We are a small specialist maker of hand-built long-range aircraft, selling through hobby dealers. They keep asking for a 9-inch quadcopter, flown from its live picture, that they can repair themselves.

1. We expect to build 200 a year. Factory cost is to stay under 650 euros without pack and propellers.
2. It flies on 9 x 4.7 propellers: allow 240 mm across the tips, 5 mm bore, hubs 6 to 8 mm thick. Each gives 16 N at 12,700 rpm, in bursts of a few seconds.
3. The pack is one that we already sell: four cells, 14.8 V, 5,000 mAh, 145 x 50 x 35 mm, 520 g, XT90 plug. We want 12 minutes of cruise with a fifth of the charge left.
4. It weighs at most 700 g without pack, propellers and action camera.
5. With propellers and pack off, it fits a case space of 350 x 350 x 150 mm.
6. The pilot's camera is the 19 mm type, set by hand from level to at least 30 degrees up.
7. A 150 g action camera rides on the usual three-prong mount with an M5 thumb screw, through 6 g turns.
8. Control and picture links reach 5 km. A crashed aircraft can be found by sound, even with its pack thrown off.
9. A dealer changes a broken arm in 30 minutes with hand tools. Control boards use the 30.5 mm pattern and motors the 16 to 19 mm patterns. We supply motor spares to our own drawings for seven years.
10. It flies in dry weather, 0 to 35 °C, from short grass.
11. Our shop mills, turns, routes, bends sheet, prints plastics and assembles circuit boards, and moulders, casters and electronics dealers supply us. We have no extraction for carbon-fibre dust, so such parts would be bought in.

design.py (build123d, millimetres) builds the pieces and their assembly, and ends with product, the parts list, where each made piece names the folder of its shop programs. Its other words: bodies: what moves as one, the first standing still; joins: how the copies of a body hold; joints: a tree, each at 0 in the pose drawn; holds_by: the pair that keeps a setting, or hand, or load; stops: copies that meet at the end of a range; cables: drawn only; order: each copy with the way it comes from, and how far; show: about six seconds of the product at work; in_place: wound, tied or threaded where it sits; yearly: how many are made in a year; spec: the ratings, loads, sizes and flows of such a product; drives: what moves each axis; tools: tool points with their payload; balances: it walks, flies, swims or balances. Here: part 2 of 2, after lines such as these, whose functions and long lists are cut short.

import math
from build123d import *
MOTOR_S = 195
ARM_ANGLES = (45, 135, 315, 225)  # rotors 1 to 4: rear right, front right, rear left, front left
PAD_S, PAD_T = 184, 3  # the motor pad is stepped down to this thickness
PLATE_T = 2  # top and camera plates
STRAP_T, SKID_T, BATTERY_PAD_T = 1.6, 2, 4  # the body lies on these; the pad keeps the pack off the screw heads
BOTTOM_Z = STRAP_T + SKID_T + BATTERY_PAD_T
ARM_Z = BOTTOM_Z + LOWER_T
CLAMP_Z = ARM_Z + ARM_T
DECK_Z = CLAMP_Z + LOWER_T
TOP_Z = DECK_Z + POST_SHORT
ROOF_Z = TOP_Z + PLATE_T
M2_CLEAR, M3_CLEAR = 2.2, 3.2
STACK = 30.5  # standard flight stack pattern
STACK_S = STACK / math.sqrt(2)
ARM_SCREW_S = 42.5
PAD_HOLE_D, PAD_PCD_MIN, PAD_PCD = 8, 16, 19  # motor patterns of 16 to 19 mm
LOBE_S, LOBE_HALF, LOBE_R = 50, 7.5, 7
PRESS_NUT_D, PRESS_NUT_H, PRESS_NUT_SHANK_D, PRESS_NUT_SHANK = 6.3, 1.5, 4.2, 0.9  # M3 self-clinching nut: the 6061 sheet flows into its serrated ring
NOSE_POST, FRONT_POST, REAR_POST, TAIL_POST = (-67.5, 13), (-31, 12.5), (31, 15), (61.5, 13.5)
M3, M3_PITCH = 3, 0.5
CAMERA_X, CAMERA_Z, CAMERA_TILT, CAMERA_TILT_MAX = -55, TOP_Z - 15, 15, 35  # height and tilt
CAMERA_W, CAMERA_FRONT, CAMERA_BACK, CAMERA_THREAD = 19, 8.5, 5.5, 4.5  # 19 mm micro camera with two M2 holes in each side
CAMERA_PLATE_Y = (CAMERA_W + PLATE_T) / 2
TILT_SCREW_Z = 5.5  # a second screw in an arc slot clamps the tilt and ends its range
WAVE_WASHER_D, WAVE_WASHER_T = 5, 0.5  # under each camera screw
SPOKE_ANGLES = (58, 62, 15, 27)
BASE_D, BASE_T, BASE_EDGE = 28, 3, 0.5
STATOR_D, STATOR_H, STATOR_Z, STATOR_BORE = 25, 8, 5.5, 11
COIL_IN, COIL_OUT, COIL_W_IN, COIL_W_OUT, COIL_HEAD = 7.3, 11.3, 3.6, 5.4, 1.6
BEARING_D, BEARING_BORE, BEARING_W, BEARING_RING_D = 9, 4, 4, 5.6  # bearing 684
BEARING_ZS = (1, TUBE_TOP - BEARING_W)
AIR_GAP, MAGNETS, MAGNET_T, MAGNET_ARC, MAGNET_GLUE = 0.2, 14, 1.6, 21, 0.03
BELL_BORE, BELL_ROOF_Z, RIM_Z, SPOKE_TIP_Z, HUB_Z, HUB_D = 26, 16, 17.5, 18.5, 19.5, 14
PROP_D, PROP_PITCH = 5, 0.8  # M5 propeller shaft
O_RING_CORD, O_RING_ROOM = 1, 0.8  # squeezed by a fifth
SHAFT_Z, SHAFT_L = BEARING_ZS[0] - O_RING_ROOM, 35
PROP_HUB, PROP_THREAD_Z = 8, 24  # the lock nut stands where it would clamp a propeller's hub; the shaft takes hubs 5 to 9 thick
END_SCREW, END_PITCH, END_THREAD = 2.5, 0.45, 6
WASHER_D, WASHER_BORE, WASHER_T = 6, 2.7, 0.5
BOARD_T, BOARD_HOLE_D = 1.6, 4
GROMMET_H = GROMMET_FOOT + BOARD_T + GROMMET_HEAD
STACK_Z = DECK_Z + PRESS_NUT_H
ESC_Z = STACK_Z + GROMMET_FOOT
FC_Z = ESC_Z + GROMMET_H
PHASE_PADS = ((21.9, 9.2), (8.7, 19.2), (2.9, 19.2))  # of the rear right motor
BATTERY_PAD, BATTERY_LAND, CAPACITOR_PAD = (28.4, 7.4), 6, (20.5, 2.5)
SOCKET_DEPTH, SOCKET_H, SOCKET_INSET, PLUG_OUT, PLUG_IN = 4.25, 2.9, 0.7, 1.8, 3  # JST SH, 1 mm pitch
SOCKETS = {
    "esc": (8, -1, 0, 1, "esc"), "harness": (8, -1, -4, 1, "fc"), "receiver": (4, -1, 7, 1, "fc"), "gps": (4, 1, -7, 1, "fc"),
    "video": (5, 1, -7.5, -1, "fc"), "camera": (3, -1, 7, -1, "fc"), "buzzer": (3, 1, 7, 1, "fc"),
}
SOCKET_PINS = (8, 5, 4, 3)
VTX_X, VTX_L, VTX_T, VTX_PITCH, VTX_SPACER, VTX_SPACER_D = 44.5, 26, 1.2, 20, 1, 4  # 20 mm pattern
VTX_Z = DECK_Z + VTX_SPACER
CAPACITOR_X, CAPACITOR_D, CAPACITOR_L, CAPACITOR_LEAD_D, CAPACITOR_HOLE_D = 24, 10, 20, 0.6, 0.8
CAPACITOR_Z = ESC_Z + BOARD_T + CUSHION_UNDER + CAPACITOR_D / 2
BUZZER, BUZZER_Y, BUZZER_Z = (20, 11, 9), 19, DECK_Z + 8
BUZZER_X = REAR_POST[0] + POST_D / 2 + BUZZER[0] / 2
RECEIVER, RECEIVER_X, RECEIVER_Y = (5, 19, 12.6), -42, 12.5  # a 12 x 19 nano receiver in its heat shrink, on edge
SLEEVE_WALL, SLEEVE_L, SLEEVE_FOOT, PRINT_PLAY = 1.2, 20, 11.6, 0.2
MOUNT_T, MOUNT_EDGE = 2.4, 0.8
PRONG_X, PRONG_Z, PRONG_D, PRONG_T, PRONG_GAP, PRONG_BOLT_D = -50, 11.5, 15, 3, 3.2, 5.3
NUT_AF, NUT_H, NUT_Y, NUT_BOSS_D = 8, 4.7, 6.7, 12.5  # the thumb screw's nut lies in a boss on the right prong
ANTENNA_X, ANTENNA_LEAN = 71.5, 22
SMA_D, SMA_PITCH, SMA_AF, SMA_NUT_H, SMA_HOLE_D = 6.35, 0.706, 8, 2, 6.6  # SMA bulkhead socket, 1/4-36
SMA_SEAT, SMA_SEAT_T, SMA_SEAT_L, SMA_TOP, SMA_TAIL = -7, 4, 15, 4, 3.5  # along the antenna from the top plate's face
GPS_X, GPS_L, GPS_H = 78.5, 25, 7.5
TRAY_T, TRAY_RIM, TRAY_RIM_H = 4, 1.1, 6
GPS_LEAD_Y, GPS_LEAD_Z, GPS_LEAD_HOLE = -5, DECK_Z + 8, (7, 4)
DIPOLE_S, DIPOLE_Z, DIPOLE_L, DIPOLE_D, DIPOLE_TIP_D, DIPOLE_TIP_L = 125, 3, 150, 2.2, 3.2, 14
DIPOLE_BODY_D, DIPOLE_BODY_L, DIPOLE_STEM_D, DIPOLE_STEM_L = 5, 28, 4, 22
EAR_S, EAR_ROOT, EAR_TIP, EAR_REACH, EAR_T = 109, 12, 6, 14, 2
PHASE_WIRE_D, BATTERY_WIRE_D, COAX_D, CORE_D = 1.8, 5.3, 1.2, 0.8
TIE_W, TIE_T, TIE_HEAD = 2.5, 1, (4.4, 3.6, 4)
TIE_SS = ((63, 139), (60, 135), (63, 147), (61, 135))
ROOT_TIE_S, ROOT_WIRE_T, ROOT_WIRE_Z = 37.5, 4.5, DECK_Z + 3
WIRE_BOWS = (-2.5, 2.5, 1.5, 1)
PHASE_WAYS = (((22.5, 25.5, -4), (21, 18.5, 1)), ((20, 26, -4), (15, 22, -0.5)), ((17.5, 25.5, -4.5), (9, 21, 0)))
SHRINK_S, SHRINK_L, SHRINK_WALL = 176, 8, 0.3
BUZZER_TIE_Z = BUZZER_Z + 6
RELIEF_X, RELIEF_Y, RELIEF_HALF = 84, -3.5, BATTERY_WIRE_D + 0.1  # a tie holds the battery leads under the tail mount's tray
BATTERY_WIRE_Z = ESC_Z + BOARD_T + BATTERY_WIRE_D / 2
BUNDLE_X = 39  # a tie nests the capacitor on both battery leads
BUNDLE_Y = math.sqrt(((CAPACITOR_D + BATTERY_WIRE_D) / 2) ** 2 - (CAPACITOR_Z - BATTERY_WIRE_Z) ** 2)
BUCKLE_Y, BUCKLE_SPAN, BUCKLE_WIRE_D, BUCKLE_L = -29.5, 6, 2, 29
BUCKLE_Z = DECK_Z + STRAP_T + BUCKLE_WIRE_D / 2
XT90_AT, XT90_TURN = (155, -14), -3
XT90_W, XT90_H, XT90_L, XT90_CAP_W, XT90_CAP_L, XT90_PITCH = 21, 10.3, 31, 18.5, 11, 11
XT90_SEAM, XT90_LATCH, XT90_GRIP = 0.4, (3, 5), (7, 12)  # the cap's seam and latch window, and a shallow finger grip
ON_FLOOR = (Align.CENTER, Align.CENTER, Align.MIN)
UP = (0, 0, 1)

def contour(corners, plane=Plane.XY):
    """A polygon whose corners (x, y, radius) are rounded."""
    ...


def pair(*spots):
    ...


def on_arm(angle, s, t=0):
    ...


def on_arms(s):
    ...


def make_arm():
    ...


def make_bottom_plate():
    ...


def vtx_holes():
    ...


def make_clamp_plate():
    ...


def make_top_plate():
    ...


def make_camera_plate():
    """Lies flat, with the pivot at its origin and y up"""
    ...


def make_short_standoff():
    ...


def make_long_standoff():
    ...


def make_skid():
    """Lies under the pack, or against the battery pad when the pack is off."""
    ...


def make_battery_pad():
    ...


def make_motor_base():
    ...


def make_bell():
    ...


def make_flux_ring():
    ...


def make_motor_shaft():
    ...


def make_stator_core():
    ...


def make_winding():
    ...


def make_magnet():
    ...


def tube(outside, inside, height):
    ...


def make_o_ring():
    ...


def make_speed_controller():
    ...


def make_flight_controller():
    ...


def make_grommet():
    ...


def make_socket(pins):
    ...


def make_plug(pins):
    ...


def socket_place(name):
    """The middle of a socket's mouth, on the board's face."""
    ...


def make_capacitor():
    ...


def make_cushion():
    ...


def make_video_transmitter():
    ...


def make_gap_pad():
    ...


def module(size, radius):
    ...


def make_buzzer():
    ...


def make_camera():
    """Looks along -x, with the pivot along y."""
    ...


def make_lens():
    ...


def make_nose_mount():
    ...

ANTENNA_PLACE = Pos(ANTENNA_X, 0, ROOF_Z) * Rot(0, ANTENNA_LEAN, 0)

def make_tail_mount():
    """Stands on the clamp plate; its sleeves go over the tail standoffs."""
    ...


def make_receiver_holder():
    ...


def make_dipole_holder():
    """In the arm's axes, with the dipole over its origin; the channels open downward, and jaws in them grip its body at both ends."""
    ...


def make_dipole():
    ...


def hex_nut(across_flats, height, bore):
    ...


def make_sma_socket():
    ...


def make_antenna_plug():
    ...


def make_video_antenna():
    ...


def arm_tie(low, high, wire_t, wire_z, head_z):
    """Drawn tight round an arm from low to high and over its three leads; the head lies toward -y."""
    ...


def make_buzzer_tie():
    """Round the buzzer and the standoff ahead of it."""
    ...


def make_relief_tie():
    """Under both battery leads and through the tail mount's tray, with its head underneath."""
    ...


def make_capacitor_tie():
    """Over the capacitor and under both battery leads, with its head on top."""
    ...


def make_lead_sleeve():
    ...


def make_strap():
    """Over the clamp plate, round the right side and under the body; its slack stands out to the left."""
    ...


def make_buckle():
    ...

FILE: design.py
def make_battery_plug():
    """XT90, with its wire cap at x = 0 and its pins toward +x."""
    def section(width, wall=0):
        y, low, high = width / 2 - wall, wall, XT90_H - wall
        return [(-y, low, 0.5), (y - 3, low, 0.5), (y, low + 3, 0.5), (y, high - 3, 0.5), (y - 3, high, 0.5), (-y, high, 0.5)]

    with BuildPart() as plug:
        extrude(contour(section(XT90_CAP_W), Plane.YZ), XT90_CAP_L, dir=(1, 0, 0))
        extrude(contour(section(XT90_W), Plane.YZ.offset(XT90_CAP_L)), XT90_L - XT90_CAP_L, dir=(1, 0, 0))
        extrude(contour(section(XT90_W, 1), Plane.YZ.offset(XT90_L)), 11, dir=(-1, 0, 0), mode=Mode.SUBTRACT)
        with BuildSketch(Plane.YZ.offset(XT90_L - 1)), Locations((0, XT90_H / 2)), GridLocations(XT90_PITCH, 0, 2, 1):
            Circle(2.25)
        extrude(amount=-10)
        with BuildSketch(Plane.XY.offset(XT90_H)):
            with Locations((XT90_CAP_L, 0)):
                Rectangle(XT90_SEAM, XT90_W, align=(Align.MAX, Align.CENTER))
                Rectangle(*XT90_LATCH, align=(Align.MAX, Align.CENTER))
            with Locations((XT90_CAP_L + XT90_GRIP[0] / 2 + 1, 0)):
                RectangleRounded(*XT90_GRIP, 1)
        extrude(amount=-XT90_SEAM, mode=Mode.SUBTRACT)
    return plug.part


# ---- Standard parts
def screw(d, length, head_d, head_h, key):
    """A button head screw with a hexagon socket."""
    with BuildPart() as part:
        with BuildSketch(Plane.XZ):
            with BuildLine():
                Polyline((key * 0.6, head_h), (0, head_h), (0, -length), (d * 0.38, -length), (d / 2, d * 0.12 - length), (d / 2, 0), (head_d / 2, 0), (head_d / 2, head_h * 0.15))
                RadiusArc((head_d / 2, head_h * 0.15), (key * 0.6, head_h), -head_d * 0.55)
            make_face()
        revolve(axis=Axis.Z)
        with BuildSketch(Plane.XY.offset(head_h)):
            RegularPolygon(key / 2, 6, major_radius=False)
        extrude(amount=-head_h * 0.65, mode=Mode.SUBTRACT)
    return part.part


def m3_screw(length):
    return screw(M3, length, 5.7, 1.65, 2)


def m2_screw(length):
    with BuildPart() as part:
        Cylinder(1.9, 2, align=ON_FLOOR)
        Cylinder(1, length, align=(Align.CENTER, Align.CENTER, Align.MAX))
        with BuildSketch(Plane.XY.offset(2)):
            RegularPolygon(0.75, 6, major_radius=False)
        extrude(amount=-1.1, mode=Mode.SUBTRACT)
    return part.part


def lock_nut(d, across_flats, hex_h, height):
    with BuildPart() as nut:
        add(hex_nut(across_flats, hex_h, d))
        Cylinder(across_flats * 0.47, height, align=ON_FLOOR)
        fillet(nut.edges().sort_by(Axis.Z)[-1], d * 0.12)
        Hole(d / 2)
    return nut.part


def make_press_nut():
    with BuildPart() as nut:
        Cylinder(PRESS_NUT_D / 2, PRESS_NUT_H, align=ON_FLOOR)
        Cylinder(PRESS_NUT_SHANK_D / 2, PRESS_NUT_SHANK, align=(Align.CENTER, Align.CENTER, Align.MAX))
        Hole(M3 / 2)
    return nut.part


# ---- Places
FLIP = Rot(180, 0, 0)
ARMS = [Rot(0, 0, angle) for angle in ARM_ANGLES]
STATORS = [arm * Pos(MOTOR_S, 0, CLAMP_Z) for arm in ARMS]
ROTORS = [Pos(*spot, CLAMP_Z) * Rot(0, 0, angle) for spot, angle in zip(on_arms(MOTOR_S), SPOKE_ANGLES)]
CAMERA_PLACE = Pos(CAMERA_X, 0, CAMERA_Z) * Rot(0, CAMERA_TILT, 0)
CAMERA_SCREWS = [CAMERA_PLACE * Pos(0, side * (CAMERA_W / 2 + PLATE_T), z) * Rot(-90 * side, 0, 0) for side in (1, -1) for z in (0, TILT_SCREW_Z)]
XT90_PLACE = Pos(*XT90_AT) * Rot(0, 0, XT90_TURN)
WIRE_Z = CLAMP_Z + PHASE_WIRE_D / 2
# The ties' heads all lie toward the tail.
TIES = [ARMS[k] * Pos(s, 0) * Rot(0, 0, 180 * (k > 1)) for k in range(4) for s in TIE_SS[k] if (k, s) != (1, TIE_SS[1][1])]

if __name__ == "__main__":
    arm, base, bell, ring, shaft = make_arm(), make_motor_base(), make_bell(), make_flux_ring(), make_motor_shaft()
    core, winding, magnet, o_ring = make_stator_core(), make_winding(), make_magnet(), make_o_ring()
    inner_ring, outer_ring = tube(BEARING_RING_D, BEARING_BORE, BEARING_W), tube(BEARING_D, BEARING_RING_D + 0.4, BEARING_W)
    washer, end_screw, prop_nut = tube(WASHER_D, WASHER_BORE, WASHER_T), screw(END_SCREW, 5, 4.7, 1.4, 1.5), lock_nut(PROP_D, 8, 4.7, 6.2)
    short_post, long_post, camera_plate, press_nut, grommet = make_short_standoff(), make_long_standoff(), make_camera_plate(), make_press_nut(), make_grommet()
    m3 = {length: m3_screw(length) for length in (6, 8, 10, 12, 30)}
    vtx_screw, vtx_nut, vtx_spacer, camera_screw = m2_screw(8), lock_nut(2, 4, 1.6, 2.2), tube(VTX_SPACER_D, M2_CLEAR, VTX_SPACER), m2_screw(6)
    stack_nut, sleeve, wave_washer = lock_nut(M3, 5.5, 2.4, 4), make_lead_sleeve(), tube(WAVE_WASHER_D, M2_CLEAR, WAVE_WASHER_T)
    sockets, plugs = {n: make_socket(n) for n in SOCKET_PINS}, {n: make_plug(n) for n in SOCKET_PINS}
    socket_places = {n: [socket_place(name) for name in SOCKETS if SOCKETS[name][0] == n] for n in sockets}
    tie = arm_tie(ARM_Z, CLAMP_Z, 0, WIRE_Z, CLAMP_Z - 0.5)
    assembly = Compound(children=[
        Pos(0, 0, BOTTOM_Z) * make_bottom_plate(),  # Bottom plate-1
        *[place * Pos(0, 0, ARM_Z) * arm for place in ARMS],  # Arm
        Pos(0, 0, CLAMP_Z) * make_clamp_plate(),  # Clamp plate-1
        Pos(0, 0, TOP_Z) * make_top_plate(),  # Top plate-1
        *[Pos(*spot, DECK_Z) * press_nut for spot in on_arms(ARM_SCREW_S) + on_arms(STACK_S)],  # Press nut
        *[Pos(*spot, BOTTOM_Z) * FLIP * m3[12] for spot in on_arms(ARM_SCREW_S)],  # Arm screw
        *[Pos(*spot, BOTTOM_Z) * FLIP * m3[30] for spot in on_arms(STACK_S)],  # Stack screw
        *[Pos(*spot, ARM_Z) * long_post for spot in pair(NOSE_POST)],  # Long standoff
        *[Pos(*spot, DECK_Z) * short_post for spot in pair(FRONT_POST, REAR_POST, TAIL_POST)],  # Short standoff
        *[Pos(*spot, BOTTOM_Z) * FLIP * m3[8] for spot in pair(NOSE_POST)],  # Standoff screw
        *[Pos(*spot, CLAMP_Z) * FLIP * m3[8] for spot in pair(FRONT_POST, REAR_POST, TAIL_POST)],  # Standoff screw
        *[Pos(*spot, ROOF_Z) * m3[8] for spot in pair(REAR_POST, TAIL_POST)],  # Top screw
        Pos(0, 0, ROOF_Z) * make_nose_mount(),  # Nose mount-1
        Pos(PRONG_X, NUT_Y, ROOF_Z + PRONG_Z) * Rot(-90, 0, 0) * hex_nut(NUT_AF, NUT_H, 5),  # Mount nut-1
        *[Pos(*spot, ROOF_Z + MOUNT_T) * m3[10] for spot in pair(NOSE_POST, FRONT_POST)],  # Mount screw
        Pos(0, 0, BOTTOM_Z - BATTERY_PAD_T) * make_battery_pad(),  # Battery pad-1
        Pos(0, 0, STRAP_T) * make_skid(),  # Skid-1
        Pos(0, 0, 0) * make_strap(),  # Strap-1
        Pos(0, BUCKLE_Y, BUCKLE_Z) * make_buckle(),  # Buckle-1
        *[place * base for place in STATORS],  # Motor base
        *[place * hole * Pos(0, 0, -PAD_T) * FLIP * m3[6] for place in STATORS for hole in PolarLocations(PAD_PCD / 2, 4, 45)],  # Motor screw
        *[place * core for place in STATORS],  # Stator core
        *[place * winding for place in STATORS],  # Winding
        *[place * Pos(0, 0, z) * outer_ring for place in STATORS for z in BEARING_ZS],  # Bearing outer ring
        *[place * Pos(0, 0, z) * inner_ring for place in ROTORS for z in BEARING_ZS],  # Bearing inner ring
        ROTORS[0] * bell,  # Purple bell-1
        *[place * bell for place in ROTORS[1:]],  # Bell
        ROTORS[0] * ring,  # Orange flux ring-1
        *[place * ring for place in ROTORS[1:]],  # Flux ring
        *[place * pole * magnet for place in ROTORS for pole in PolarLocations(0, MAGNETS // 2)],  # Magnet
        *[place * pole * magnet for place in ROTORS for pole in PolarLocations(0, MAGNETS // 2, 360 / MAGNETS)],  # South magnet
        *[place * shaft for place in ROTORS],  # Motor shaft
        *[place * Pos(0, 0, SHAFT_Z + O_RING_ROOM / 2) * o_ring for place in ROTORS],  # O-ring
        *[place * Pos(0, 0, SHAFT_Z - WASHER_T) * washer for place in ROTORS],  # Shaft washer
        *[place * Pos(0, 0, SHAFT_Z - WASHER_T) * FLIP * end_screw for place in ROTORS],  # Shaft screw
        *[place * Pos(0, 0, HUB_Z + PROP_HUB) * prop_nut for place in ROTORS],  # Propeller nut
        *[place * Pos(SHRINK_S, 0, CLAMP_Z) * sleeve for place in ARMS],  # Lead sleeve
        Pos(0, 0, ESC_Z) * make_speed_controller(),  # Speed controller-1
        Pos(0, 0, FC_Z) * make_flight_controller(),  # Flight controller-1
        *[Pos(*spot, z) * grommet for z in (STACK_Z, STACK_Z + GROMMET_H) for spot in on_arms(STACK_S)],  # Grommet
        *[Pos(*spot, STACK_Z + 2 * GROMMET_H) * stack_nut for spot in on_arms(STACK_S)],  # Stack nut
        *[place * sockets[8] for place in socket_places[8]],  # Socket 8-way
        *[place * sockets[5] for place in socket_places[5]],  # Socket 5-way
        *[place * sockets[4] for place in socket_places[4]],  # Socket 4-way
        *[place * sockets[3] for place in socket_places[3]],  # Socket 3-way
        *[place * plugs[8] for place in socket_places[8]],  # Plug 8-way
        *[place * plugs[5] for place in socket_places[5]],  # Plug 5-way
        *[place * plugs[4] for place in socket_places[4]],  # Plug 4-way
        *[place * plugs[3] for place in socket_places[3]],  # Plug 3-way
        Pos(CAPACITOR_X, 0, CAPACITOR_Z) * make_capacitor(),  # Capacitor-1
        Pos(BATTERY_PAD[0], 0, ESC_Z + BOARD_T) * make_cushion(),  # Cushion-1
        Pos(BUNDLE_X, 0, CAPACITOR_Z) * make_capacitor_tie(),  # Capacitor tie-1
        Pos(RELIEF_X, RELIEF_Y, DECK_Z) * make_relief_tie(),  # Relief tie-1
        XT90_PLACE * make_battery_plug(),  # Battery plug-1
        Pos(VTX_X, 0, VTX_Z) * make_video_transmitter(),  # Video transmitter-1
        Pos(VTX_X, 0, DECK_Z) * make_gap_pad(),  # Gap pad-1
        *[Pos(*spot, DECK_Z) * vtx_spacer for spot in vtx_holes()],  # Transmitter spacer
        *[Pos(*spot, CLAMP_Z) * FLIP * vtx_screw for spot in vtx_holes()],  # Transmitter screw
        *[Pos(*spot, VTX_Z + VTX_T) * vtx_nut for spot in vtx_holes()],  # Transmitter nut
        *[Pos(CAMERA_X, side * CAMERA_PLATE_Y + PLATE_T / 2, CAMERA_Z) * Rot(90, 0, 0) * camera_plate for side in (1, -1)],  # Camera plate
        CAMERA_PLACE * make_camera(),  # Camera-1
        CAMERA_PLACE * make_lens(),  # Lens-1
        *[place * wave_washer for place in CAMERA_SCREWS],  # Wave washer
        *[place * Pos(0, 0, WAVE_WASHER_T) * camera_screw for place in CAMERA_SCREWS],  # Camera screw
        Pos(RECEIVER_X, RECEIVER_Y, ARM_Z) * make_receiver_holder(),  # Receiver holder-1
        Pos(RECEIVER_X, RECEIVER_Y, ARM_Z + SLEEVE_WALL) * module(RECEIVER, 0.8),  # Receiver-1
        Pos(BUZZER_X, BUZZER_Y, BUZZER_Z) * make_buzzer(),  # Buzzer-1
        Pos(0, 0, BUZZER_TIE_Z) * make_buzzer_tie(),  # Buzzer tie-1
        Pos(0, 0, DECK_Z) * make_tail_mount(),  # Tail mount-1
        Pos(GPS_X + GPS_L / 2, 0, DECK_Z + TRAY_T) * module((GPS_L, GPS_L, GPS_H), 1),  # Positioning module-1
        ANTENNA_PLACE * make_sma_socket(),  # SMA socket-1
        ANTENNA_PLACE * Pos(0, 0, SMA_SEAT) * hex_nut(SMA_AF, SMA_NUT_H, SMA_D),  # SMA nut-1
        ANTENNA_PLACE * make_antenna_plug(),  # Antenna plug-1
        ANTENNA_PLACE * make_video_antenna(),  # Video antenna-1
        ARMS[1] * Pos(DIPOLE_S, 0) * make_dipole_holder(),  # Dipole holder-1
        ARMS[1] * Pos(DIPOLE_S, 0, DIPOLE_Z) * make_dipole(),  # Dipole-1
        *[place * tie for place in TIES],  # Arm tie
        ARMS[1] * Pos(EAR_S, 0) * arm_tie(TIE_T, CLAMP_Z, 0, WIRE_Z, ARM_Z - EAR_T - TIE_HEAD[2] / 2),  # Inner holder tie-1
        ARMS[1] * Pos(TIE_SS[1][1], 0) * arm_tie(TIE_T, CLAMP_Z, 0, WIRE_Z, CLAMP_Z - 0.5),  # Outer holder tie-1
        ARMS[1] * Pos(ROOT_TIE_S, 0) * arm_tie(BOTTOM_Z, DECK_Z, -ROOT_WIRE_T, ROOT_WIRE_Z + 0.5, DECK_Z),  # Root tie-1
    ])


# ---- Leads
def spot_of(place, *point):
    return tuple((place * Pos(*point)).position)


def cable(d, finish, points, bodies=()):
    """A lead through points on the frame; the first ones may lie on other bodies."""
    ways = [Vector(b) - Vector(a) for a, b in zip(points, points[1:])]
    ways = [ways[0], *(a.normalized() + b.normalized() for a, b in zip(ways, ways[1:])), ways[-1]]
    on = [*bodies, *["frame"] * len(points)]
    return {"d": d, "finish": finish, "through": [[body, list(point), list(way.normalized())] for body, point, way in zip(on, points, ways)]}


def phase_lead(k, n):
    """Lead n of motor k: from its winding along the arm, past the press nut on the waist's side, to its pad."""
    angle = ARM_ANGLES[k]
    sx, sy = (math.copysign(1, v) for v in on_arm(angle, 1))
    waist, lane = sx * sy, (n - 1) * PHASE_WIRE_D
    inner, outer = TIE_SS[k]
    along = [(MOTOR_S - COIL_OUT + 1.5, 0, CLAMP_Z + STATOR_Z - COIL_HEAD), (MOTOR_S - BASE_D / 2 + 1.2, 0, WIRE_Z + 1), (SHRINK_S + SHRINK_L / 2, 0, WIRE_Z + SHRINK_WALL),
             (SHRINK_S - SHRINK_L / 2, 0, WIRE_Z + SHRINK_WALL), (outer + 8, 0, WIRE_Z), (outer, 0, WIRE_Z), *[(EAR_S, 0, WIRE_Z)] * (k == 1),
             (88 if k == 1 else 100, WIRE_BOWS[k], WIRE_Z), (inner + 4, 0, WIRE_Z), (inner, 0, WIRE_Z), (LOBE_S, waist * 3.2, DECK_Z + 1.4), (ARM_SCREW_S, waist * ROOT_WIRE_T, ROOT_WIRE_Z),
             (ROOT_TIE_S, waist * ROOT_WIRE_T, ROOT_WIRE_Z)]
    pad_z = ESC_Z + BOARD_T + PHASE_WIRE_D / 2
    inside = [(x, y, pad_z + z) for x, y, z in (*PHASE_WAYS[n], (*PHASE_PADS[n], 0))]
    return cable(PHASE_WIRE_D, "black rubber", [(*on_arm(angle, s, t + waist * lane), z) for s, t, z in along] + [(sx * x, sy * y, z) for x, y, z in inside])


def at_plug(name):
    """The last two points of a lead, into the back of its plug."""
    return [spot_of(socket_place(name), x, 0, SOCKET_H / 2) for x in (PLUG_OUT + 2, PLUG_OUT)]


def flat_lead(socket, colours, points, bodies=()):
    """Signal cores side by side into a socket's plug, at its pitch. The colours run from pin 1, which lies on the other hand under the board."""
    points, face = [*points, *at_plug(socket)], SOCKETS[socket][3]
    middle = cable(CORE_D, None, points)["through"]
    across = [Vector(way[1], -way[0]).normalized() * face for _, _, way in middle]
    return [cable(CORE_D, f"{colour} rubber", [tuple(Vector(point) + side * (n - (len(colours) - 1) / 2)) for point, side in zip(points, across)], bodies)
            for n, colour in enumerate(colours)]


def battery_lead(side, finish):
    """From its pad on top of the speed controller, beside the capacitor, over the transmitter and down under the tail mount's tray."""
    near, under = side * (RELIEF_HALF - BATTERY_WIRE_D / 2), -BATTERY_WIRE_D / 2
    return cable(BATTERY_WIRE_D, finish, [
        *[(x, side * y, BATTERY_WIRE_Z) for x, y in (BATTERY_PAD, (BUNDLE_X, BUNDLE_Y), (BUNDLE_X + 6, BUNDLE_Y))],
        *over_deck((54, side * 5.7, 7.8), (62, side * 5, 3.8), (69, side * 3.8 - 0.8, -0.4), (77, near - 2.3, under - 0.2), (RELIEF_X, RELIEF_Y + near, under)),
        (98, near - 6, DECK_Z - 4), (120, near * 1.15 - 10, 7.5), *[spot_of(XT90_PLACE, x, side * (XT90_PITCH / 2 - 1), XT90_H / 2) for x in (-8, 0)]])


def harness_core(n):
    """A half circle from plug to plug, between their pins n + 1."""
    (x0, y0, low), (x1, y1, high) = (at_plug(name)[1] for name in ("esc", "harness"))
    radius, lane = (high - low) / 2, 3.5 - n
    loop = [(x0 - 1 - radius * math.sin(a), y0 + lane + (y1 - y0) * (1 - math.cos(a)) / 2, low + radius * (1 - math.cos(a))) for a in map(math.radians, range(0, 181, 30))]
    points = [(x0, y0 + lane, low), *loop, (x1, y1 + lane, high)]
    return cable(CORE_D, ("red rubber", "black rubber", *["white rubber"] * 6)[n], points)


def over_deck(*points):
    return [(x, y, DECK_Z + z) for x, y, z in points]


# Rails. Pack, 14.8 V: 16 A in cruise, 80 A in a climb and 90 A for seconds, through the XT90 plug and two 10 AWG leads to the speed controller.
# the plug isolates, and the flight controller watches the pack's voltage and holds its current to 90 A.
# Each motor: three 20 AWG leads from a 40 A channel of the speed controller, which reads the rotor's place from the back-EMF and brakes it electrically.
# The pack has four cells and no more: an 18 V suppressor, the capacitor and twelve ceramics keep the rail under the transistors' 30 V.
# 10 V, 30 mA, on the speed controller: the gate drivers and their bootstraps. 3.3 V, 40 mA: its four processors.
# Flight controller: 14.8 V, 0.8 A, with four throttle signals and the current signal, through the 8-way harness.
# 9 V, 0.5 A, from the flight controller: video transmitter (5-way lead, with video and control), whose coaxial lead goes to the SMA socket.
# 5 V, 0.6 A, from the flight controller: camera (3-way), buzzer (3-way), and the 4.7 V rail.
# 4.7 V, 0.35 A, through a diode from 5 V or one from USB: receiver (4-way, coaxial lead to the dipole), positioning module (4-way), and the 3.3 V regulator.
# 3.3 V, 0.2 A, on the flight controller: processor, inertial sensor, overlay chip, log memory.
# In every signal plug pin 1 is the supply (red, or orange for 9 V) and pin 2 ground (black); the signals follow.
# Stop: the radio's arming switch makes the flight controller cut all four throttle signals; on loss of the link it cuts them or flies home.
RECEIVER_Z, VTX_LEAD_Z = ARM_Z + SLEEVE_WALL + RECEIVER[2] / 2, VTX_Z + VTX_T + 1.5
SERIAL = ("red", "black", "yellow", "white")
CABLES = [
    *[phase_lead(k, n) for k in range(4) for n in range(3)],
    battery_lead(-1, "#d8483c rubber"),
    battery_lead(1, "black rubber"),
    *[harness_core(n) for n in range(8)],
    *flat_lead("camera", ("red", "black", "yellow"), [*[spot_of(CAMERA_PLACE, CAMERA_BACK + x, 0, 4) for x in (0, 3)], *over_deck((-38, 1.5, 11), (-29, 6, 11.5))], ["camera"] * 2),
    *flat_lead("receiver", SERIAL, [(RECEIVER_X, RECEIVER_Y - RECEIVER[1] / 2, RECEIVER_Z), (RECEIVER_X, -1, RECEIVER_Z + 0.5),
                                    *over_deck((-40, -6, 3.5), (-35.5, -5, 11), (-31, 3.5, 17))]),
    *flat_lead("video", ("orange", "black", "yellow", "black", "green"), [
        (VTX_X, SOCKET_INSET - VTX_L / 2, VTX_LEAD_Z), *over_deck((VTX_X - 0.5, -15, 4.4), (42, -16, 8.5), (38, -13.5, 13), (32, -9.6, 14.8), (26, -8.4, 13.6))]),
    *flat_lead("gps", SERIAL, [(GPS_X, GPS_LEAD_Y, GPS_LEAD_Z), (GPS_X - 5, GPS_LEAD_Y, GPS_LEAD_Z), *over_deck((63, -6.5, 10), (53, -7.5, 15), (39, -8.5, 18.5), (28, -7.5, 17.5))]),
    *flat_lead("buzzer", ("red", "black", "white"), [(BUZZER_X - 6, BUZZER_Y - 1, BUZZER_Z + BUZZER[2]), *over_deck((BUZZER_X - 6.5, 14, 19.5), (33.5, 8.5, 19))]),
    cable(COAX_D, "black rubber", [(VTX_X + VTX_L / 2 - SOCKET_INSET, 0, VTX_LEAD_Z), *over_deck((60, 0, 4.4), (63.3, 0, 7.6)),
                                   *[spot_of(ANTENNA_PLACE, 0, 0, SMA_SEAT - SMA_SEAT_T - SMA_TAIL - z) for z in (1.5, 0)]]),
    cable(COAX_D, "grey rubber", [(RECEIVER_X, RECEIVER_Y + RECEIVER[1] / 2, RECEIVER_Z), (RECEIVER_X - 1, RECEIVER_Y + 13, RECEIVER_Z - 0.5),
                                  *[spot_of(ARMS[1], *point) for point in ((60, 10.5, 8.5), (72, 8.5, 5.5), (88, 1.5, 3.5), (DIPOLE_S - DIPOLE_STEM_L - 4, 0, DIPOLE_Z),
                                                                           (DIPOLE_S - DIPOLE_STEM_L, 0, DIPOLE_Z))]]),
]


# ---- Product
def copies(name, first, last=None):
    return [f"{name}-{n}" for n in range(first, (last or first) + 1)]


def motor(k):
    """The copies of motor k, from 0, by their job."""
    return {
        **{job: f"{name}-{k + 1}" for job, name in (("base", "Motor base"), ("core", "Stator core"), ("winding", "Winding"), ("shaft", "Motor shaft"), ("o-ring", "O-ring"),
                                                    ("washer", "Shaft washer"), ("screw", "Shaft screw"), ("nut", "Propeller nut"))},
        "bell": f"Bell-{k}" if k else "Purple bell-1", "ring": f"Flux ring-{k}" if k else "Orange flux ring-1",
        "outer": copies("Bearing outer ring", 2 * k + 1, 2 * k + 2), "inner": copies("Bearing inner ring", 2 * k + 1, 2 * k + 2),
        "magnets": [copy for name in ("Magnet", "South magnet") for copy in copies(name, MAGNETS // 2 * k + 1, MAGNETS // 2 * (k + 1))],
    }


def put(what, way=None, travel=40):
    return {"put": [what] if isinstance(what, str) else what, **({"from": list(way), "travel": travel} if way else {})}


def motor_steps(k, m):
    """The magnets go into the skirt's notches, north and south in turn. The rotor is then balanced to G6.3 with a dab of putty on the ring's free lip"""
    return [
        {"group": f"rotor {k + 1}", "steps": [put(m["bell"]), put(m["shaft"], DOWN), put(m["ring"], DOWN), put(m["magnets"], DOWN)]},
        {"group": f"motor {k + 1}", "steps": [
            put(m["base"]), put([m["outer"][1], m["inner"][1]], UP), put([m["core"], m["winding"]], UP),
            put(f"@rotor {k + 1}", UP),  # a tube anvil backs the upper inner ring through the empty lower seat
            put([m["outer"][0], m["inner"][0]], DOWN),  # a flat punch bears on both rings, with the base held by its rim and the shaft's tip backed
            put(m["o-ring"], DOWN), put(m["washer"], DOWN), put(m["screw"], DOWN)]},
    ]


def thread(male, d, pitch, start, end):
    return {"male": male, "d": d, "pitch": pitch, "from": list(start), "to": list(end)}


DOWN, FORWARD, AFT, RIGHT, LEFT = (0, 0, -1), (-1, 0, 0), (1, 0, 0), (0, 1, 0), (0, -1, 0)
ANTENNA_WAY = (math.sin(math.radians(ANTENNA_LEAN)), 0, math.cos(math.radians(ANTENNA_LEAN)))
MOTORS = [motor(k) for k in range(4)]
SPIN = (-1, 1, 1, -1)  # diagonal rotors turn the same way
LAMINATE = {"material": "phenolic laminate", "finish": "#3b434a plastic"}
DARK_ANODISED = "#3b434a anodised aluminium"
ORANGE = {"material": "PA12", "finish": "#f0601e plastic"}
ZIP_TIE = {"bought": "cable tie 2.5 x 100", "material": "PA6", "finish": "black plastic", "grams": 0.2}
STATOR = "wound stator 2508, 12 slots, 1200 rpm/V, 30 A"
CAMERA = "FPV camera 19 mm, 5 V 0.6 W"
ANTENNA = "5.8 GHz lollipop antenna with SMA plug"
STRAP = "hook-and-loop battery strap with steel buckle"
TORQUE_PER_AMP, RATED_AMPS, PEAK_AMPS, KV, VOLTS = 0.008, 20, 30, 1200, 14.8
THRUST = 16  # newtons from a 9 x 4.7 propeller at full throttle: 30 A, 12,700 rpm
ACTION_CAMERA_KG, TURN_G = 0.15, 6

product = {
    "name": "9-inch FPV quadcopter",
    "yearly": 200,
    "pieces": {
        "Arm": {"folder": "arm", "material": "aluminium 7075-T6", "finish": DARK_ANODISED},
        "Bottom plate": {"folder": "bottom_plate", "material": "aluminium 6061-T6", "finish": DARK_ANODISED},
        "Clamp plate": {"folder": "clamp_plate", "material": "aluminium 6061-T6", "finish": DARK_ANODISED},
        "Top plate": {"folder": "top_plate", **LAMINATE},
        "Camera plate": {"folder": "camera_plate", **LAMINATE},
        "Long standoff": {"folder": "long_standoff", "material": "aluminium 6061-T6", "finish": "#c06a2c anodised aluminium"},
        "Short standoff": {"folder": "short_standoff", "material": "aluminium 6061-T6", "finish": "#c06a2c anodised aluminium"},
        "Battery pad": {"folder": "battery_pad", "material": "rubber", "finish": "black rubber"},
        "Skid": {"folder": "skid", "material": "aluminium 6061-T6", "finish": DARK_ANODISED},
        "Nose mount": {"folder": "nose_mount", **ORANGE},
        "Tail mount": {"folder": "tail_mount", **ORANGE},
        "Dipole holder": {"folder": "dipole_holder", **ORANGE},
        "Receiver holder": {"folder": "receiver_holder", **ORANGE},
        "Motor base": {"folder": "motor_base", "material": "aluminium 7075-T6", "finish": "#24222a anodised aluminium"},
        "Bell": {"folder": "bell", "material": "aluminium 7075-T6", "finish": "#1a9ccc anodised aluminium"},
        "Purple bell": {"folder": "bell", "material": "aluminium 7075-T6", "finish": "#5c6c9c anodised aluminium"},
        "Flux ring": {"folder": "flux_ring", "material": "structural steel S355", "finish": "#1c1c24 paint"},
        "Orange flux ring": {"folder": "flux_ring", "material": "structural steel S355", "finish": "#c04c1c paint"},
        "Motor shaft": {"folder": "motor_shaft", "material": "alloy steel 42CrMo4", "finish": "nickel"},
        "Speed controller": {"folder": "speed_controller", "material": "FR4", "finish": "black plastic"},

        "Flight controller": {"folder": "flight_controller", "material": "FR4", "finish": "black plastic"},
        "Stator core": {"bought": STATOR, "material": "electrical steel M270-35A", "finish": "#2c3830 paint", "grams": 12.5},
        "Winding": {"bought": STATOR, "material": "copper", "finish": "copper", "grams": 8},
        **{name: {"bought": f"arc magnet N52SH 4.9 x 8 x 1.6, {pole} pole inward", "material": "neodymium", "finish": "nickel", "grams": 0.47}
           for name, pole in (("Magnet", "north"), ("South magnet", "south"))},
        "Bearing outer ring": {"bought": "BEARING 684"},
        "Bearing inner ring": {"bought": "BEARING 684"},
        "O-ring": {"bought": "ORING 4x1", "material": "rubber NBR"},
        "Shaft washer": {"bought": "ISO7089 M2.5", "finish": "brass"},
        "Shaft screw": {"bought": "ISO7380 M2.5x5"},
        "Propeller nut": {"bought": "ISO7040 M5"},
        "Motor screw": {"bought": "ISO7380 M3x6"},
        "Standoff screw": {"bought": "ISO7380 M3x8"},
        "Top screw": {"bought": "ISO7380 M3x8", "finish": "stainless steel"},
        "Arm screw": {"bought": "ISO7380 M3x12"},
        "Mount screw": {"bought": "ISO7380 M3x10"},
        "Mount nut": {"bought": "ISO4032 M5", "finish": "stainless steel"},
        "Stack screw": {"bought": "ISO7380 M3x30"},
        "Stack nut": {"bought": "ISO10511 M3"},
        "Press nut": {"bought": "CLINCH M3"},
        "Camera screw": {"bought": "ISO4762 M2x6"},
        "Wave washer": {"bought": "DIN137 M2"},
        "Transmitter screw": {"bought": "ISO4762 M2x8"},
        "Transmitter nut": {"bought": "ISO10511 M2"},
        "Transmitter spacer": {"bought": "nylon spacer 4 x 2.2 x 1", "material": "PA6", "finish": "black plastic"},
        "Grommet": {"bought": "M3 damping grommet for a 4 mm hole", "material": "silicone", "finish": "#2a58a8 rubber"},
        **{f"Socket {n}-way": {"bought": f"JST SH socket SM0{n}B-SRSS-TB", "material": "PA6", "finish": "#e8dfc8 plastic"} for n in SOCKET_PINS},
        **{f"Plug {n}-way": {"bought": f"JST SH plug SHR-0{n}V-S", "material": "PA6", "finish": "white plastic"} for n in SOCKET_PINS},
        "Capacitor": {"bought": "low-ESR electrolytic capacitor 1000 uF 35 V", "finish": "black plastic", "grams": 2.8},
        "Cushion": {"bought": "silicone pad 7 x 7 x 3, adhesive on both faces", "material": "silicone", "finish": "grey rubber"},
        "Gap pad": {"bought": "thermal gap pad 25 x 15 x 1.2, 3 W/mK, adhesive on one face", "material": "silicone", "finish": "grey rubber"},
        "Battery plug": {"bought": "XT90 plug with wire cap, 90 A", "material": "PA6", "finish": "#e8cc5a plastic", "grams": 8},
        "Video transmitter": {"bought": "5.8 GHz video transmitter, 9 V 4 W", "finish": "#a01c24 paint", "grams": 8},
        "Camera": {"bought": CAMERA, "finish": "#c8241c plastic", "grams": 5,  # its threads are brass inserts in the case
                   "threads": [thread(False, 2, 0.4, (0, side * CAMERA_W / 2, z), (0, side * (CAMERA_W / 2 - CAMERA_THREAD), z)) for side in (1, -1) for z in (0, TILT_SCREW_Z)]},
        "Lens": {"bought": CAMERA, "finish": "black plastic", "grams": 4},
        "Receiver": {"bought": "915 MHz nano radio receiver 12 x 19 in heat shrink, 5 V 0.5 W", "finish": "black plastic", "grams": 1.5},
        "Positioning module": {"bought": "GPS module with 25 mm patch, 5 V 0.25 W", "finish": "#e6eaec plastic", "grams": 12},
        "Buzzer": {"bought": "self-powered finder buzzer with protected cell, 5 V 0.4 W", "finish": "#78848c plastic", "grams": 5},
        "Dipole": {"bought": "915 MHz T dipole antenna", "finish": "#2a2420 plastic", "grams": 3.5},
        "Video antenna": {"bought": ANTENNA, "finish": "black plastic", "grams": 6},
        "Antenna plug": {"bought": ANTENNA, "material": "brass C360", "finish": "brass", "threads": [thread(False, SMA_D, SMA_PITCH, (0, 0, 0), (0, 0, SMA_TOP))]},
        "SMA socket": {"bought": "SMA bulkhead socket", "material": "brass C360", "finish": "brass",
                       "threads": [thread(True, SMA_D, SMA_PITCH, (0, 0, SMA_TOP), (0, 0, SMA_SEAT - SMA_SEAT_T))]},
        "SMA nut": {"bought": "SMA panel nut 1/4-36", "material": "brass C360", "finish": "brass", "threads": [thread(False, SMA_D, SMA_PITCH, (0, 0, 0), (0, 0, SMA_NUT_H))]},
        "Strap": {"bought": STRAP, "material": "fabric", "finish": "#161a2c fabric", "grams": 6},
        "Buckle": {"bought": STRAP, "material": "mild steel S235", "finish": "nickel"},
        "Lead sleeve": {"bought": "heat-shrink sleeve 5 mm", "material": "rubber", "finish": "#2c2c30 rubber"},
        **{name: ZIP_TIE for name in ("Arm tie", "Inner holder tie", "Outer holder tie", "Root tie", "Buzzer tie", "Relief tie", "Capacitor tie")},
    },
    "bodies": {
        "frame": ["Bottom plate-1"],
        **{f"rotor {k + 1}": [*(m[job] for job in ("bell", "ring", "shaft", "o-ring", "washer", "screw", "nut")), *m["inner"], *m["magnets"]] for k, m in enumerate(MOTORS)},
        "camera": ["Camera-1", "Lens-1", *copies("Camera screw", 1, 4), *copies("Wave washer", 1, 4)],
    },
    "joins": [
        *[[nut, "Clamp plate-1", "press"] for nut in copies("Press nut", 1, 8)],
        ["Mount nut-1", "Nose mount-1", "snap"],
        *[["Tail mount-1", post, "press"] for post in copies("Short standoff", 5, 6)],
        ["Dipole-1", "Dipole holder-1", "snap"],
        *[join for m in MOTORS for join in (
            [m["core"], m["base"], "glue"], [m["shaft"], m["bell"], "press"], [m["ring"], m["bell"], "press"],
            *[[outer, m["base"], "press"] for outer in m["outer"]],  # with retaining compound
            *[[inner, m["shaft"], "press"] for inner in m["inner"]],  # a push fit, held between the balls and the collar or O-ring
            *[[magnet, m["ring"], "glue"] for magnet in m["magnets"]])],
        # Removable thread locker; arm and standoff screws get it too
        *[[m["screw"], m["shaft"], "glue"] for m in MOTORS],
        *[[f"Motor screw-{n + 1}", MOTORS[n // 4]["base"], "glue"] for n in range(16)],
        # Adhesive tape, which peels off for a repair
        ["Battery pad-1", "Bottom plate-1", "glue"],
        ["Receiver holder-1", "Bottom plate-1", "glue"],
        ["Receiver-1", "Receiver holder-1", "glue"],
        ["Positioning module-1", "Tail mount-1", "glue"],
        *[["Cushion-1", other, "glue"] for other in ("Capacitor-1", "Speed controller-1")],
        ["Gap pad-1", "Clamp plate-1", "glue"],
        ["Capacitor-1", "Speed controller-1", "solder"],
        ["Socket 8-way-1", "Speed controller-1", "solder"],
        *[[socket, "Flight controller-1", "solder"] for socket in ("Socket 8-way-2", "Socket 5-way-1", *copies("Socket 4-way", 1, 2), *copies("Socket 3-way", 1, 2))],
        # The plugs' friction locks, undone by hand
        *[[f"Plug {n}-way-{k + 1}", f"Socket {n}-way-{k + 1}", "press"] for n, count in ((8, 2), (5, 1), (4, 2), (3, 2)) for k in range(count)],
        # Ratchet cable ties
        *[[f"Arm tie-{n + 1}", f"Arm-{k}", "tie"] for n, k in enumerate((1, 1, 2, 3, 3, 4, 4))],
        ["Root tie-1", "Arm-2", "tie"],
        ["Relief tie-1", "Tail mount-1", "tie"],
        ["Capacitor tie-1", "Capacitor-1", "tie"],
        *[[tie, held, "tie"] for tie in ("Inner holder tie-1", "Outer holder tie-1") for held in ("Arm-2", "Dipole holder-1")],
        ["Buzzer tie-1", "Short standoff-3", "tie"],
        ["Buzzer tie-1", "Buzzer-1", "tie"],
        # The battery strap, pulled tight
        ["Strap-1", "Skid-1", "tie"],
    ],
    "joints": [
        *[{"name": f"rotor {k + 1}", "type": "hinge", "on": "frame", "moves": f"rotor {k + 1}", "at": [*spot, CLAMP_Z + STATOR_Z], "axis": [0, 0, SPIN[k]]} for k, spot in enumerate(on_arms(MOTOR_S))],
        {"name": "camera tilt", "type": "hinge", "on": "frame", "moves": "camera", "at": [CAMERA_X, 0, CAMERA_Z], "axis": [0, 1, 0],
         "range": [-CAMERA_TILT, CAMERA_TILT_MAX - CAMERA_TILT], "holds_by": ["Camera-1", "Camera plate-1"]},
    ],
    "stops": [{"joint": "camera tilt", "at": at, "between": ["Camera screw-2", "Camera plate-1"]} for at in (-CAMERA_TILT, CAMERA_TILT_MAX - CAMERA_TILT)],
    "drives": [{"joint": f"rotor {k + 1}", "by": [m["core"], m["ring"]], "rated": TORQUE_PER_AMP * RATED_AMPS, "peak": TORQUE_PER_AMP * PEAK_AMPS, "speed": KV * VOLTS * 6, "brake": False}  # speed unloaded
               for k, m in enumerate(MOTORS)],
    "tools": [{"on": "Nose mount-1", "at": [PRONG_X, 0, ROOF_Z + PRONG_Z], "payload_kg": ACTION_CAMERA_KG}],
    "balances": True,
    "cables": CABLES,
    "order": [
        *[step for k, m in enumerate(MOTORS) for step in motor_steps(k, m)],
        {"group": "deck", "steps": [
            put("Clamp plate-1"), put(copies("Press nut", 1, 8), UP), put(copies("Short standoff", 1, 6), UP), put(copies("Standoff screw", 3, 8), DOWN),
            put(["Gap pad-1", *copies("Transmitter spacer", 1, 4)], UP), put("Video transmitter-1", UP),
            put(copies("Transmitter screw", 1, 4), DOWN), put(copies("Transmitter nut", 1, 4), UP)]},
        # On the bench, with both faces free: the capacitor is soldered in its own holes, then the plug's leads on the pads beside it.
        {"group": "speed controller", "steps": [
            put("Speed controller-1"), put("Socket 8-way-1", UP), put("Cushion-1", UP), put("Capacitor-1", UP), put("Battery plug-1", AFT),
            {"put": ["Capacitor tie-1"], "in_place": "tied"}, put(copies("Grommet", 1, 4), UP)]},
        {"group": "flight controller", "steps": [
            put("Flight controller-1"), put(["Socket 8-way-2", "Socket 4-way-1", "Socket 4-way-2", "Socket 3-way-2"], UP), put(["Socket 5-way-1", "Socket 3-way-1"], DOWN),
            put("Plug 5-way-1", AFT, 4), put("Plug 3-way-1", FORWARD, 4), put(copies("Grommet", 5, 8), UP)]},
        {"group": "camera", "steps": [put(["Camera-1", "Lens-1"]), put("Camera plate-1", RIGHT), put("Camera plate-2", LEFT),
                                      *[put(copies(name, first, first + 1), way) for first, way in ((1, RIGHT), (3, LEFT)) for name in ("Wave washer", "Camera screw")]]},
        {"group": "tail", "steps": [put("Tail mount-1"), put("SMA socket-1", [-v for v in ANTENNA_WAY]), put("SMA nut-1", ANTENNA_WAY)]},
        {"group": "nose", "steps": [put("Nose mount-1"), put("Mount nut-1", RIGHT)]},
        {"group": "receiver", "steps": [put("Receiver holder-1"), put("Receiver-1", RIGHT)]},
        {"group": "dipole", "steps": [put("Dipole holder-1"), put("Dipole-1", DOWN)]},
        put("Bottom plate-1"), put(copies("Long standoff", 1, 2), UP), put(copies("Standoff screw", 1, 2), DOWN), *[put(name, UP) for name in copies("Arm", 1, 4)], put("@deck", UP),
        put(copies("Arm screw", 1, 4), DOWN), put(copies("Stack screw", 1, 4), DOWN),
        put([f"@motor {k + 1}" for k in range(4)], UP), put(copies("Motor screw", 1, 16), DOWN),
        put(copies("Lead sleeve", 1, 4), UP),  # they come shrunk on the motors' leads
        put("Battery pad-1", DOWN), put("Skid-1", DOWN), put("Buckle-1", UP), {"put": ["Strap-1"], "in_place": "threaded"},  # the buckle comes sewn to the strap
        put("@speed controller", UP), put("@flight controller", UP), put(copies("Stack nut", 1, 4), UP),
        put(["Plug 8-way-1", "Plug 8-way-2", "Plug 4-way-1"], FORWARD, 4), put(["Plug 4-way-2", "Plug 3-way-2"], AFT, 4),
        put("@receiver", UP), put("@camera", UP), put("@tail", UP), {"put": ["Relief tie-1"], "in_place": "tied"}, put("Positioning module-1", UP),
        put("Buzzer-1", RIGHT), {"put": ["Buzzer tie-1"], "in_place": "tied"},
        put("Top plate-1", UP), put(copies("Top screw", 1, 4), UP), put("@nose", UP), put(copies("Mount screw", 1, 4), UP),
        put("@dipole", DOWN), {"put": [*copies("Arm tie", 1, 7), "Inner holder tie-1", "Outer holder tie-1", "Root tie-1"], "in_place": "tied"},
        put(["Antenna plug-1", "Video antenna-1"], ANTENNA_WAY), put(copies("Propeller nut", 1, 4), UP),
    ],
    "show": [
        {"move": {"camera tilt": -CAMERA_TILT}, "seconds": 0.6},
        {"move": {"camera tilt": CAMERA_TILT_MAX - CAMERA_TILT}, "seconds": 1},
        {"move": {f"rotor {k + 1}": 360 for k in range(4)}, "seconds": 1.4},
        {"move": {f"rotor {k + 1}": 2520 for k in range(4)}, "seconds": 3, "steady": True},
    ],
    "spec": {
        "grams": 596,
        "volts": VOLTS,
        "loads": [*[{"on": m["nut"], "newtons": THRUST, "way": list(UP)} for m in MOTORS],
                  {"on": "Nose mount-1", "newtons": round(ACTION_CAMERA_KG * 9.81 * TURN_G), "way": list(DOWN), "at": [PRONG_X, 0, ROOF_Z + PRONG_Z]}],
        "mates": [["Motor shaft-1", "M5"], ["Clamp plate-1", f"holes {STACK}"], ["Arm-1", f"PCD {PAD_PCD}"]],
    },
}
